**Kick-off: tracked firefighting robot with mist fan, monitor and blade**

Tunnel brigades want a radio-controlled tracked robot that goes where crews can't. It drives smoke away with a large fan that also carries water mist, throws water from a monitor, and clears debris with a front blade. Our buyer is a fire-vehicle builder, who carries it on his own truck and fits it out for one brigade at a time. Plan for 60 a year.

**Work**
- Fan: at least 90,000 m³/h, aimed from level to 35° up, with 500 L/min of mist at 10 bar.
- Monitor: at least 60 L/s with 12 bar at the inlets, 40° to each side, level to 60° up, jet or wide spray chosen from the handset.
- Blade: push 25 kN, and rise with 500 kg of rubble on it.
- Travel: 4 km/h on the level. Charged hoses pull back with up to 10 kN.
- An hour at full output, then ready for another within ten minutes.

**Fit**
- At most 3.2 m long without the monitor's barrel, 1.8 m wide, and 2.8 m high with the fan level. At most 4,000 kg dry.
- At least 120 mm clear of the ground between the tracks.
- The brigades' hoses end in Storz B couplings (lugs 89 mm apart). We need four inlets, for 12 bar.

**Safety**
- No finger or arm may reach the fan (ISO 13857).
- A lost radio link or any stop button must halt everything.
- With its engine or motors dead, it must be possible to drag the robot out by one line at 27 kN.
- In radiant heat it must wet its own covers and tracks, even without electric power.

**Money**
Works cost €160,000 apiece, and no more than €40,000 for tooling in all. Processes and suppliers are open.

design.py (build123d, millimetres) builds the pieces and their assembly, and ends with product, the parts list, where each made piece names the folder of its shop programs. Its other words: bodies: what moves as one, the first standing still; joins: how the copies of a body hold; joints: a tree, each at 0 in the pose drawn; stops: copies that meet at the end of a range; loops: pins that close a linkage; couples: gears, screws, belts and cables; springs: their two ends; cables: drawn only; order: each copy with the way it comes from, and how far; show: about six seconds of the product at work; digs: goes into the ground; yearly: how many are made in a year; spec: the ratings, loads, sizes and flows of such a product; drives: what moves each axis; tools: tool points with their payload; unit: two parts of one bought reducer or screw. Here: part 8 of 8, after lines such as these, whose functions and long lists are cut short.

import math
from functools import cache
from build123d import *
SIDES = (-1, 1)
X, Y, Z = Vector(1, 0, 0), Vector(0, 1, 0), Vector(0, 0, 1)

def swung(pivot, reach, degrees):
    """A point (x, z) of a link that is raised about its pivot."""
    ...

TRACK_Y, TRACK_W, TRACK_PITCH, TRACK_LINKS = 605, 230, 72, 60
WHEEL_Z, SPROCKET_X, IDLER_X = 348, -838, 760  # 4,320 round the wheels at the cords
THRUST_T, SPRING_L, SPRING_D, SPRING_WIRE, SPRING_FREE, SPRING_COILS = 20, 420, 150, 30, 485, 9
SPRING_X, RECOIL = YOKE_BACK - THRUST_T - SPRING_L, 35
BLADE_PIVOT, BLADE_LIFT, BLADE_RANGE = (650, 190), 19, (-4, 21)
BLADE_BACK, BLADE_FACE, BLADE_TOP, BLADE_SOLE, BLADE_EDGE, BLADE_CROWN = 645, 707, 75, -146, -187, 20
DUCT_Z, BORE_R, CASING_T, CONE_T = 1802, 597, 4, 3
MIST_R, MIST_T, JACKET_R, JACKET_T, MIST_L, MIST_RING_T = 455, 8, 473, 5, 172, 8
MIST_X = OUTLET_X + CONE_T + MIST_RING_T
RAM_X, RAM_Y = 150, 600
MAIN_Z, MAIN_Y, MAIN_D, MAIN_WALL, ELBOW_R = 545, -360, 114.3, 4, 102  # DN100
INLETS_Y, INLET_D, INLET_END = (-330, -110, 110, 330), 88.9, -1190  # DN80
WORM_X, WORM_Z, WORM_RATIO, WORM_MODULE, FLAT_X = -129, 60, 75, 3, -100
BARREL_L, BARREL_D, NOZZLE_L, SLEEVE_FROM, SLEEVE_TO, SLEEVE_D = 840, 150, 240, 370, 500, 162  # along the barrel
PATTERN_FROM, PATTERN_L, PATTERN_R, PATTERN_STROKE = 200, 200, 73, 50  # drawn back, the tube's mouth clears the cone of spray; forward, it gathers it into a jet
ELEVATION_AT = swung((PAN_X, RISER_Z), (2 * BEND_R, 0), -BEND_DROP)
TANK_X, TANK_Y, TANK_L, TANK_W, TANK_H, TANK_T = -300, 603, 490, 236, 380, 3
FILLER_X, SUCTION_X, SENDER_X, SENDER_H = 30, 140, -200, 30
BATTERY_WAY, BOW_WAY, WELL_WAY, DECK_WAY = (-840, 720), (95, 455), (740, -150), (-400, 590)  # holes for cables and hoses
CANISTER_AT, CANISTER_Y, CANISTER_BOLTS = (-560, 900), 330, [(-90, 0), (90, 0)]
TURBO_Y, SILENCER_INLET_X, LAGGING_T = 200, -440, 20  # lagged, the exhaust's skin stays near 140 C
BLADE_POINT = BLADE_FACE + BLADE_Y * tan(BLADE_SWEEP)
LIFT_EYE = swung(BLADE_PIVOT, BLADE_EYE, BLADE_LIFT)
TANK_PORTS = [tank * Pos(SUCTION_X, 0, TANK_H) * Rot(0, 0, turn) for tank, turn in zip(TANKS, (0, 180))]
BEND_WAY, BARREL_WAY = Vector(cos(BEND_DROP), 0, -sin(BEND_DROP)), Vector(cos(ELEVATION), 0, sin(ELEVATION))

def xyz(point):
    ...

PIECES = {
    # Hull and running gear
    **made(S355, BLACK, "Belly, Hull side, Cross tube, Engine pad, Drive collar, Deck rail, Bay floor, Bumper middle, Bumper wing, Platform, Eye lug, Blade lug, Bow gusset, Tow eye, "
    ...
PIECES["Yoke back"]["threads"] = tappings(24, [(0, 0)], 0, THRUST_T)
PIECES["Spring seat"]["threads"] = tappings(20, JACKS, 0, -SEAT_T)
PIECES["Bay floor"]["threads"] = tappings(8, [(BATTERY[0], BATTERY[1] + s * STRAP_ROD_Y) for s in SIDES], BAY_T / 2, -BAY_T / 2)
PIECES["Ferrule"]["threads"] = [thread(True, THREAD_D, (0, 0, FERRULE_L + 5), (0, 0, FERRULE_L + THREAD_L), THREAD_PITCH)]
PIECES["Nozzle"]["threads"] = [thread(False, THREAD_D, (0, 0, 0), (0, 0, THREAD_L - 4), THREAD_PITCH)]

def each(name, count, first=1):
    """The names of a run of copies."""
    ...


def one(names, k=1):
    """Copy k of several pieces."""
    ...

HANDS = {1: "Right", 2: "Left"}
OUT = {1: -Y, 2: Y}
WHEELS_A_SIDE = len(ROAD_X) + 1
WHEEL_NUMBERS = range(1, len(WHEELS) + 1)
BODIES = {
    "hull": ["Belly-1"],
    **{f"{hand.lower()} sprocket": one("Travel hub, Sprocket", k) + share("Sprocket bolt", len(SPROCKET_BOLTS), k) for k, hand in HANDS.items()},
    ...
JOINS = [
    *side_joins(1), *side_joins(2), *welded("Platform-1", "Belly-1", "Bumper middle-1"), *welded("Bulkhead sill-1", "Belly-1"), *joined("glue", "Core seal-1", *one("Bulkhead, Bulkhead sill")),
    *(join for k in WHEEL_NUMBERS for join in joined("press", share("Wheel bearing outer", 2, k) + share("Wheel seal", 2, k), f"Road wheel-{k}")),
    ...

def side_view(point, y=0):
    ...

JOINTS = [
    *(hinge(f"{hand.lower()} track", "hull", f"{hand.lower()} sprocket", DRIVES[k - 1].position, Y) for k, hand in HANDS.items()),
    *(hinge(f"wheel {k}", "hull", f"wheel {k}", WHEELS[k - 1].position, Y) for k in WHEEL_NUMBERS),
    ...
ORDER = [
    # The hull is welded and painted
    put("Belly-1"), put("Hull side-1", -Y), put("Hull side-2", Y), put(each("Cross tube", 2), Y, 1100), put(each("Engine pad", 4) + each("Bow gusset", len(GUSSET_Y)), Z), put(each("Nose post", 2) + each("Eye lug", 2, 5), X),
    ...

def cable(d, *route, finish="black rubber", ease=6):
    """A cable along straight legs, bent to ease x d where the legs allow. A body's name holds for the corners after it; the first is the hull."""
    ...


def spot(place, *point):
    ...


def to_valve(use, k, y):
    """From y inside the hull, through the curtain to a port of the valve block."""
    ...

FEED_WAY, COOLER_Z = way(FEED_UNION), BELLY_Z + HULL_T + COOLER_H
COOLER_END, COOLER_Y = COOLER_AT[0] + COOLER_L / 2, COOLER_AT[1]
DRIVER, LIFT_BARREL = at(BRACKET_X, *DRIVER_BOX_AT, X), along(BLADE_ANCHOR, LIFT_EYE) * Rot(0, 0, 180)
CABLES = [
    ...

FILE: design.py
    *(cable(12, "lift barrel", spot(LIFT_BARREL, -66, -s * 24, 150), spot(LIFT_BARREL, -66, -s * BOW_WAY[0], 150), "hull", (930, s * BOW_WAY[0], BOW_WAY[1]), (700 + s * 20, s * BOW_WAY[0], BOW_WAY[1]), (680 + s * 20, 350 + s * 12, 420),
            (485 + s * 10, 350 + s * 12, 420), *to_valve("blade", s > 0, 360)) for s in SIDES),
    # Fuel, air, lagged exhaust and coolant
    *(cable(10, spot(TANK_PORTS[0], e * 20, 45, 32), (TANK_X + SUCTION_X + e * 20, -410, 1006), (30 + e * 60, -410, 690), (30 + e * 60, -226, 690)) for e in SIDES),
    cable(56, (CANISTER_AT[0] + 158, -CANISTER_Y, CANISTER_AT[1]), (365, -CANISTER_Y, 920), (365, 200, 950), (110, 200, 900), ease=3.6),
    cable(56 + 2 * LAGGING_T, (-115, TURBO_Y, CANISTER_AT[1]), (SILENCER_INLET_X, TURBO_Y, CANISTER_AT[1]), finish="stainless steel"),
    cable(32, (540, -290, 980), (540, -410, 980), (352, -410, 760), (352, -125, 760)),
    cable(32, (565, -290, 400), (565, -420, 400), (410, -420, 400), (310, COOLER_Y - 25, COOLER_Z), (COOLER_END, COOLER_Y - 25, COOLER_Z)),
    cable(32, (COOLER_END, COOLER_Y + 25, COOLER_Z), (335, COOLER_Y + 25, COOLER_Z), (335, -275, 550), (315, -135, 550)),
]

product = {
    "name": "Tracked smoke exhaust and firefighting robot",
    "yearly": 60,
    "pieces": PIECES,
    "bodies": BODIES,
    "joins": JOINS,
    "joints": JOINTS,
    "stops": [stop for k, hand in HANDS.items() for stop in (
        {"joint": f"{hand.lower()} recoil", "at": 0, "between": one("Tension nut, Spring plate", k)},
        {"joint": f"{hand.lower()} recoil", "at": -RECOIL, "between": one("Idler axle, Inner track plate", k)})],
    "loops": [{"between": ["lift rod", "blade"], "at": xyz(side_view(LIFT_EYE)), "axis": xyz(Y)},
              *({"between": [f"{hand.lower()} tilt rod", "duct"], "at": xyz(OUT[k] * RAM_Y + side_view((RAM_X, DUCT_Z))), "axis": xyz(Y)} for k, hand in HANDS.items())],
    "couples": [*({"follows": f"{axis} worm", "drive": axis, "ratio": WORM_RATIO, "between": one("Worm, Worm wheel", k), "unit": True} for k, axis in ((1, "pan"), (2, "elevation"))),
                *({"follows": f"wheel {n}", "drive": f"{hand.lower()} track", "between": [f"Road wheel-{n}", f"Sprocket-{k}"], "belt": f"Track-{k}"}
                  for k, hand in HANDS.items() for n in WHEEL_NUMBERS[(k - 1) * WHEELS_A_SIDE:k * WHEELS_A_SIDE]),
                *({"follows": f"{hand.lower()} idler", "drive": f"{hand.lower()} track", "between": one("Idler, Sprocket", k), "belt": f"Track-{k}"} for k, hand in HANDS.items())],
    "springs": [{"copy": f"Recoil spring-{k}", "from": ["hull", xyz(OUT[k] * TRACK_Y + side_view((SPRING_X, WHEEL_Z)))],
                 "to": [f"{hand.lower()} yoke", xyz(OUT[k] * TRACK_Y + side_view((SPRING_X + SPRING_L, WHEEL_Z)))]} for k, hand in HANDS.items()],
    "drives": [*({"joint": f"{hand.lower()} track", "by": one("Travel motor, Travel hub", k), "rated": 2400, "peak": 3000, "speed": 480, "brake": True} for k, hand in HANDS.items()),
               {"joint": "blade", "by": one("Lift barrel, Lift rod"), "rated": 11000, "peak": 13800, "speed": 6, "brake": True},  # 130 bar, relief at 160, on the shortest lever of 230
               {"joint": "tilt", "by": one("Tilt barrel, Tilt rod"), "rated": 10400, "peak": 12100, "speed": 5, "brake": True},
               # The fan takes 82 of the engine's 100 kW. The board eases its pump off as the engine's load nears full, and halves the rate of turn while it runs
               {"joint": "fan", "by": one("Fan motor, Fan motor shaft"), "rated": 335, "peak": 390, "speed": 12000, "brake": False},  # 280 bar, 170 L/min
               *({"joint": axis, "by": one("Gearmotor, Gearmotor shaft", k), "rated": 250, "peak": 450, "speed": 9, "brake": False} for k, axis in ((1, "pan"), (2, "elevation"))),
               {"joint": "pattern", "by": one("Pattern actuator, Pattern rod"), "rated": 500, "peak": 700, "speed": 15, "brake": False}],
    "tools": [{"on": "Foam tube-1", "at": xyz(side_view(ELEVATION_AT) + BARREL_WAY * BARREL_L), "payload_kg": 8},  # the water in the barrel
              {"on": "Mist flange-1", "at": [MIST_X + MIST_L, 0, DUCT_Z], "payload_kg": 10},  # the water in the mist ring
              {"on": "Left mouldboard-1", "at": xyz(side_view(swung(BLADE_PIVOT, (BLADE_POINT, BLADE_CROWN), BLADE_LIFT))), "payload_kg": 500}],  # debris on the blade
    "digs": one("Right mouldboard, Left mouldboard") + each("Blade end", 2),
    "cables": CABLES,
    "order": ORDER,
    "show": [{"light": True, "seconds": 0.3},
             {"move": {"blade": 1 - BLADE_LIFT, "right track": 360, "left track": 360}, "seconds": 1.5},
             {"move": {"tilt": 35, "fan": 1080, "pan": -40, "elevation": 25, "pattern": PATTERN_STROKE, "blade": 0}, "seconds": 2},
             {"move": {"tilt": 15, "fan": 2880, "pan": 40, "elevation": -25, "pattern": 0}, "seconds": 2.2}],
    "spec": {"grams": 3465000,
             "volts": 24,
             "loads": [{"on": "Left mouldboard-1", "newtons": 25000, "way": xyz(-X)}, {"on": "Nozzle-1", "newtons": 3800, "way": xyz(-BARREL_WAY)},
                       {"on": "Header-1", "newtons": 10000, "way": xyz(-X)}, {"on": "Tow eye-1", "newtons": 27000, "way": xyz(-X)},  # dragged on locked tracks by one eye
                       {"in": "Header-1", "bar": 12}, {"in": "Mist jacket-1", "bar": 12}],
             "flows": [{"of": "water", "bar": 12, "in": [INLET_END - 50, INLETS_Y[0], MAIN_Z], "out": xyz(side_view(ELEVATION_AT) + BARREL_WAY * (BARREL_L - 15)), "bore": 50}]},
}
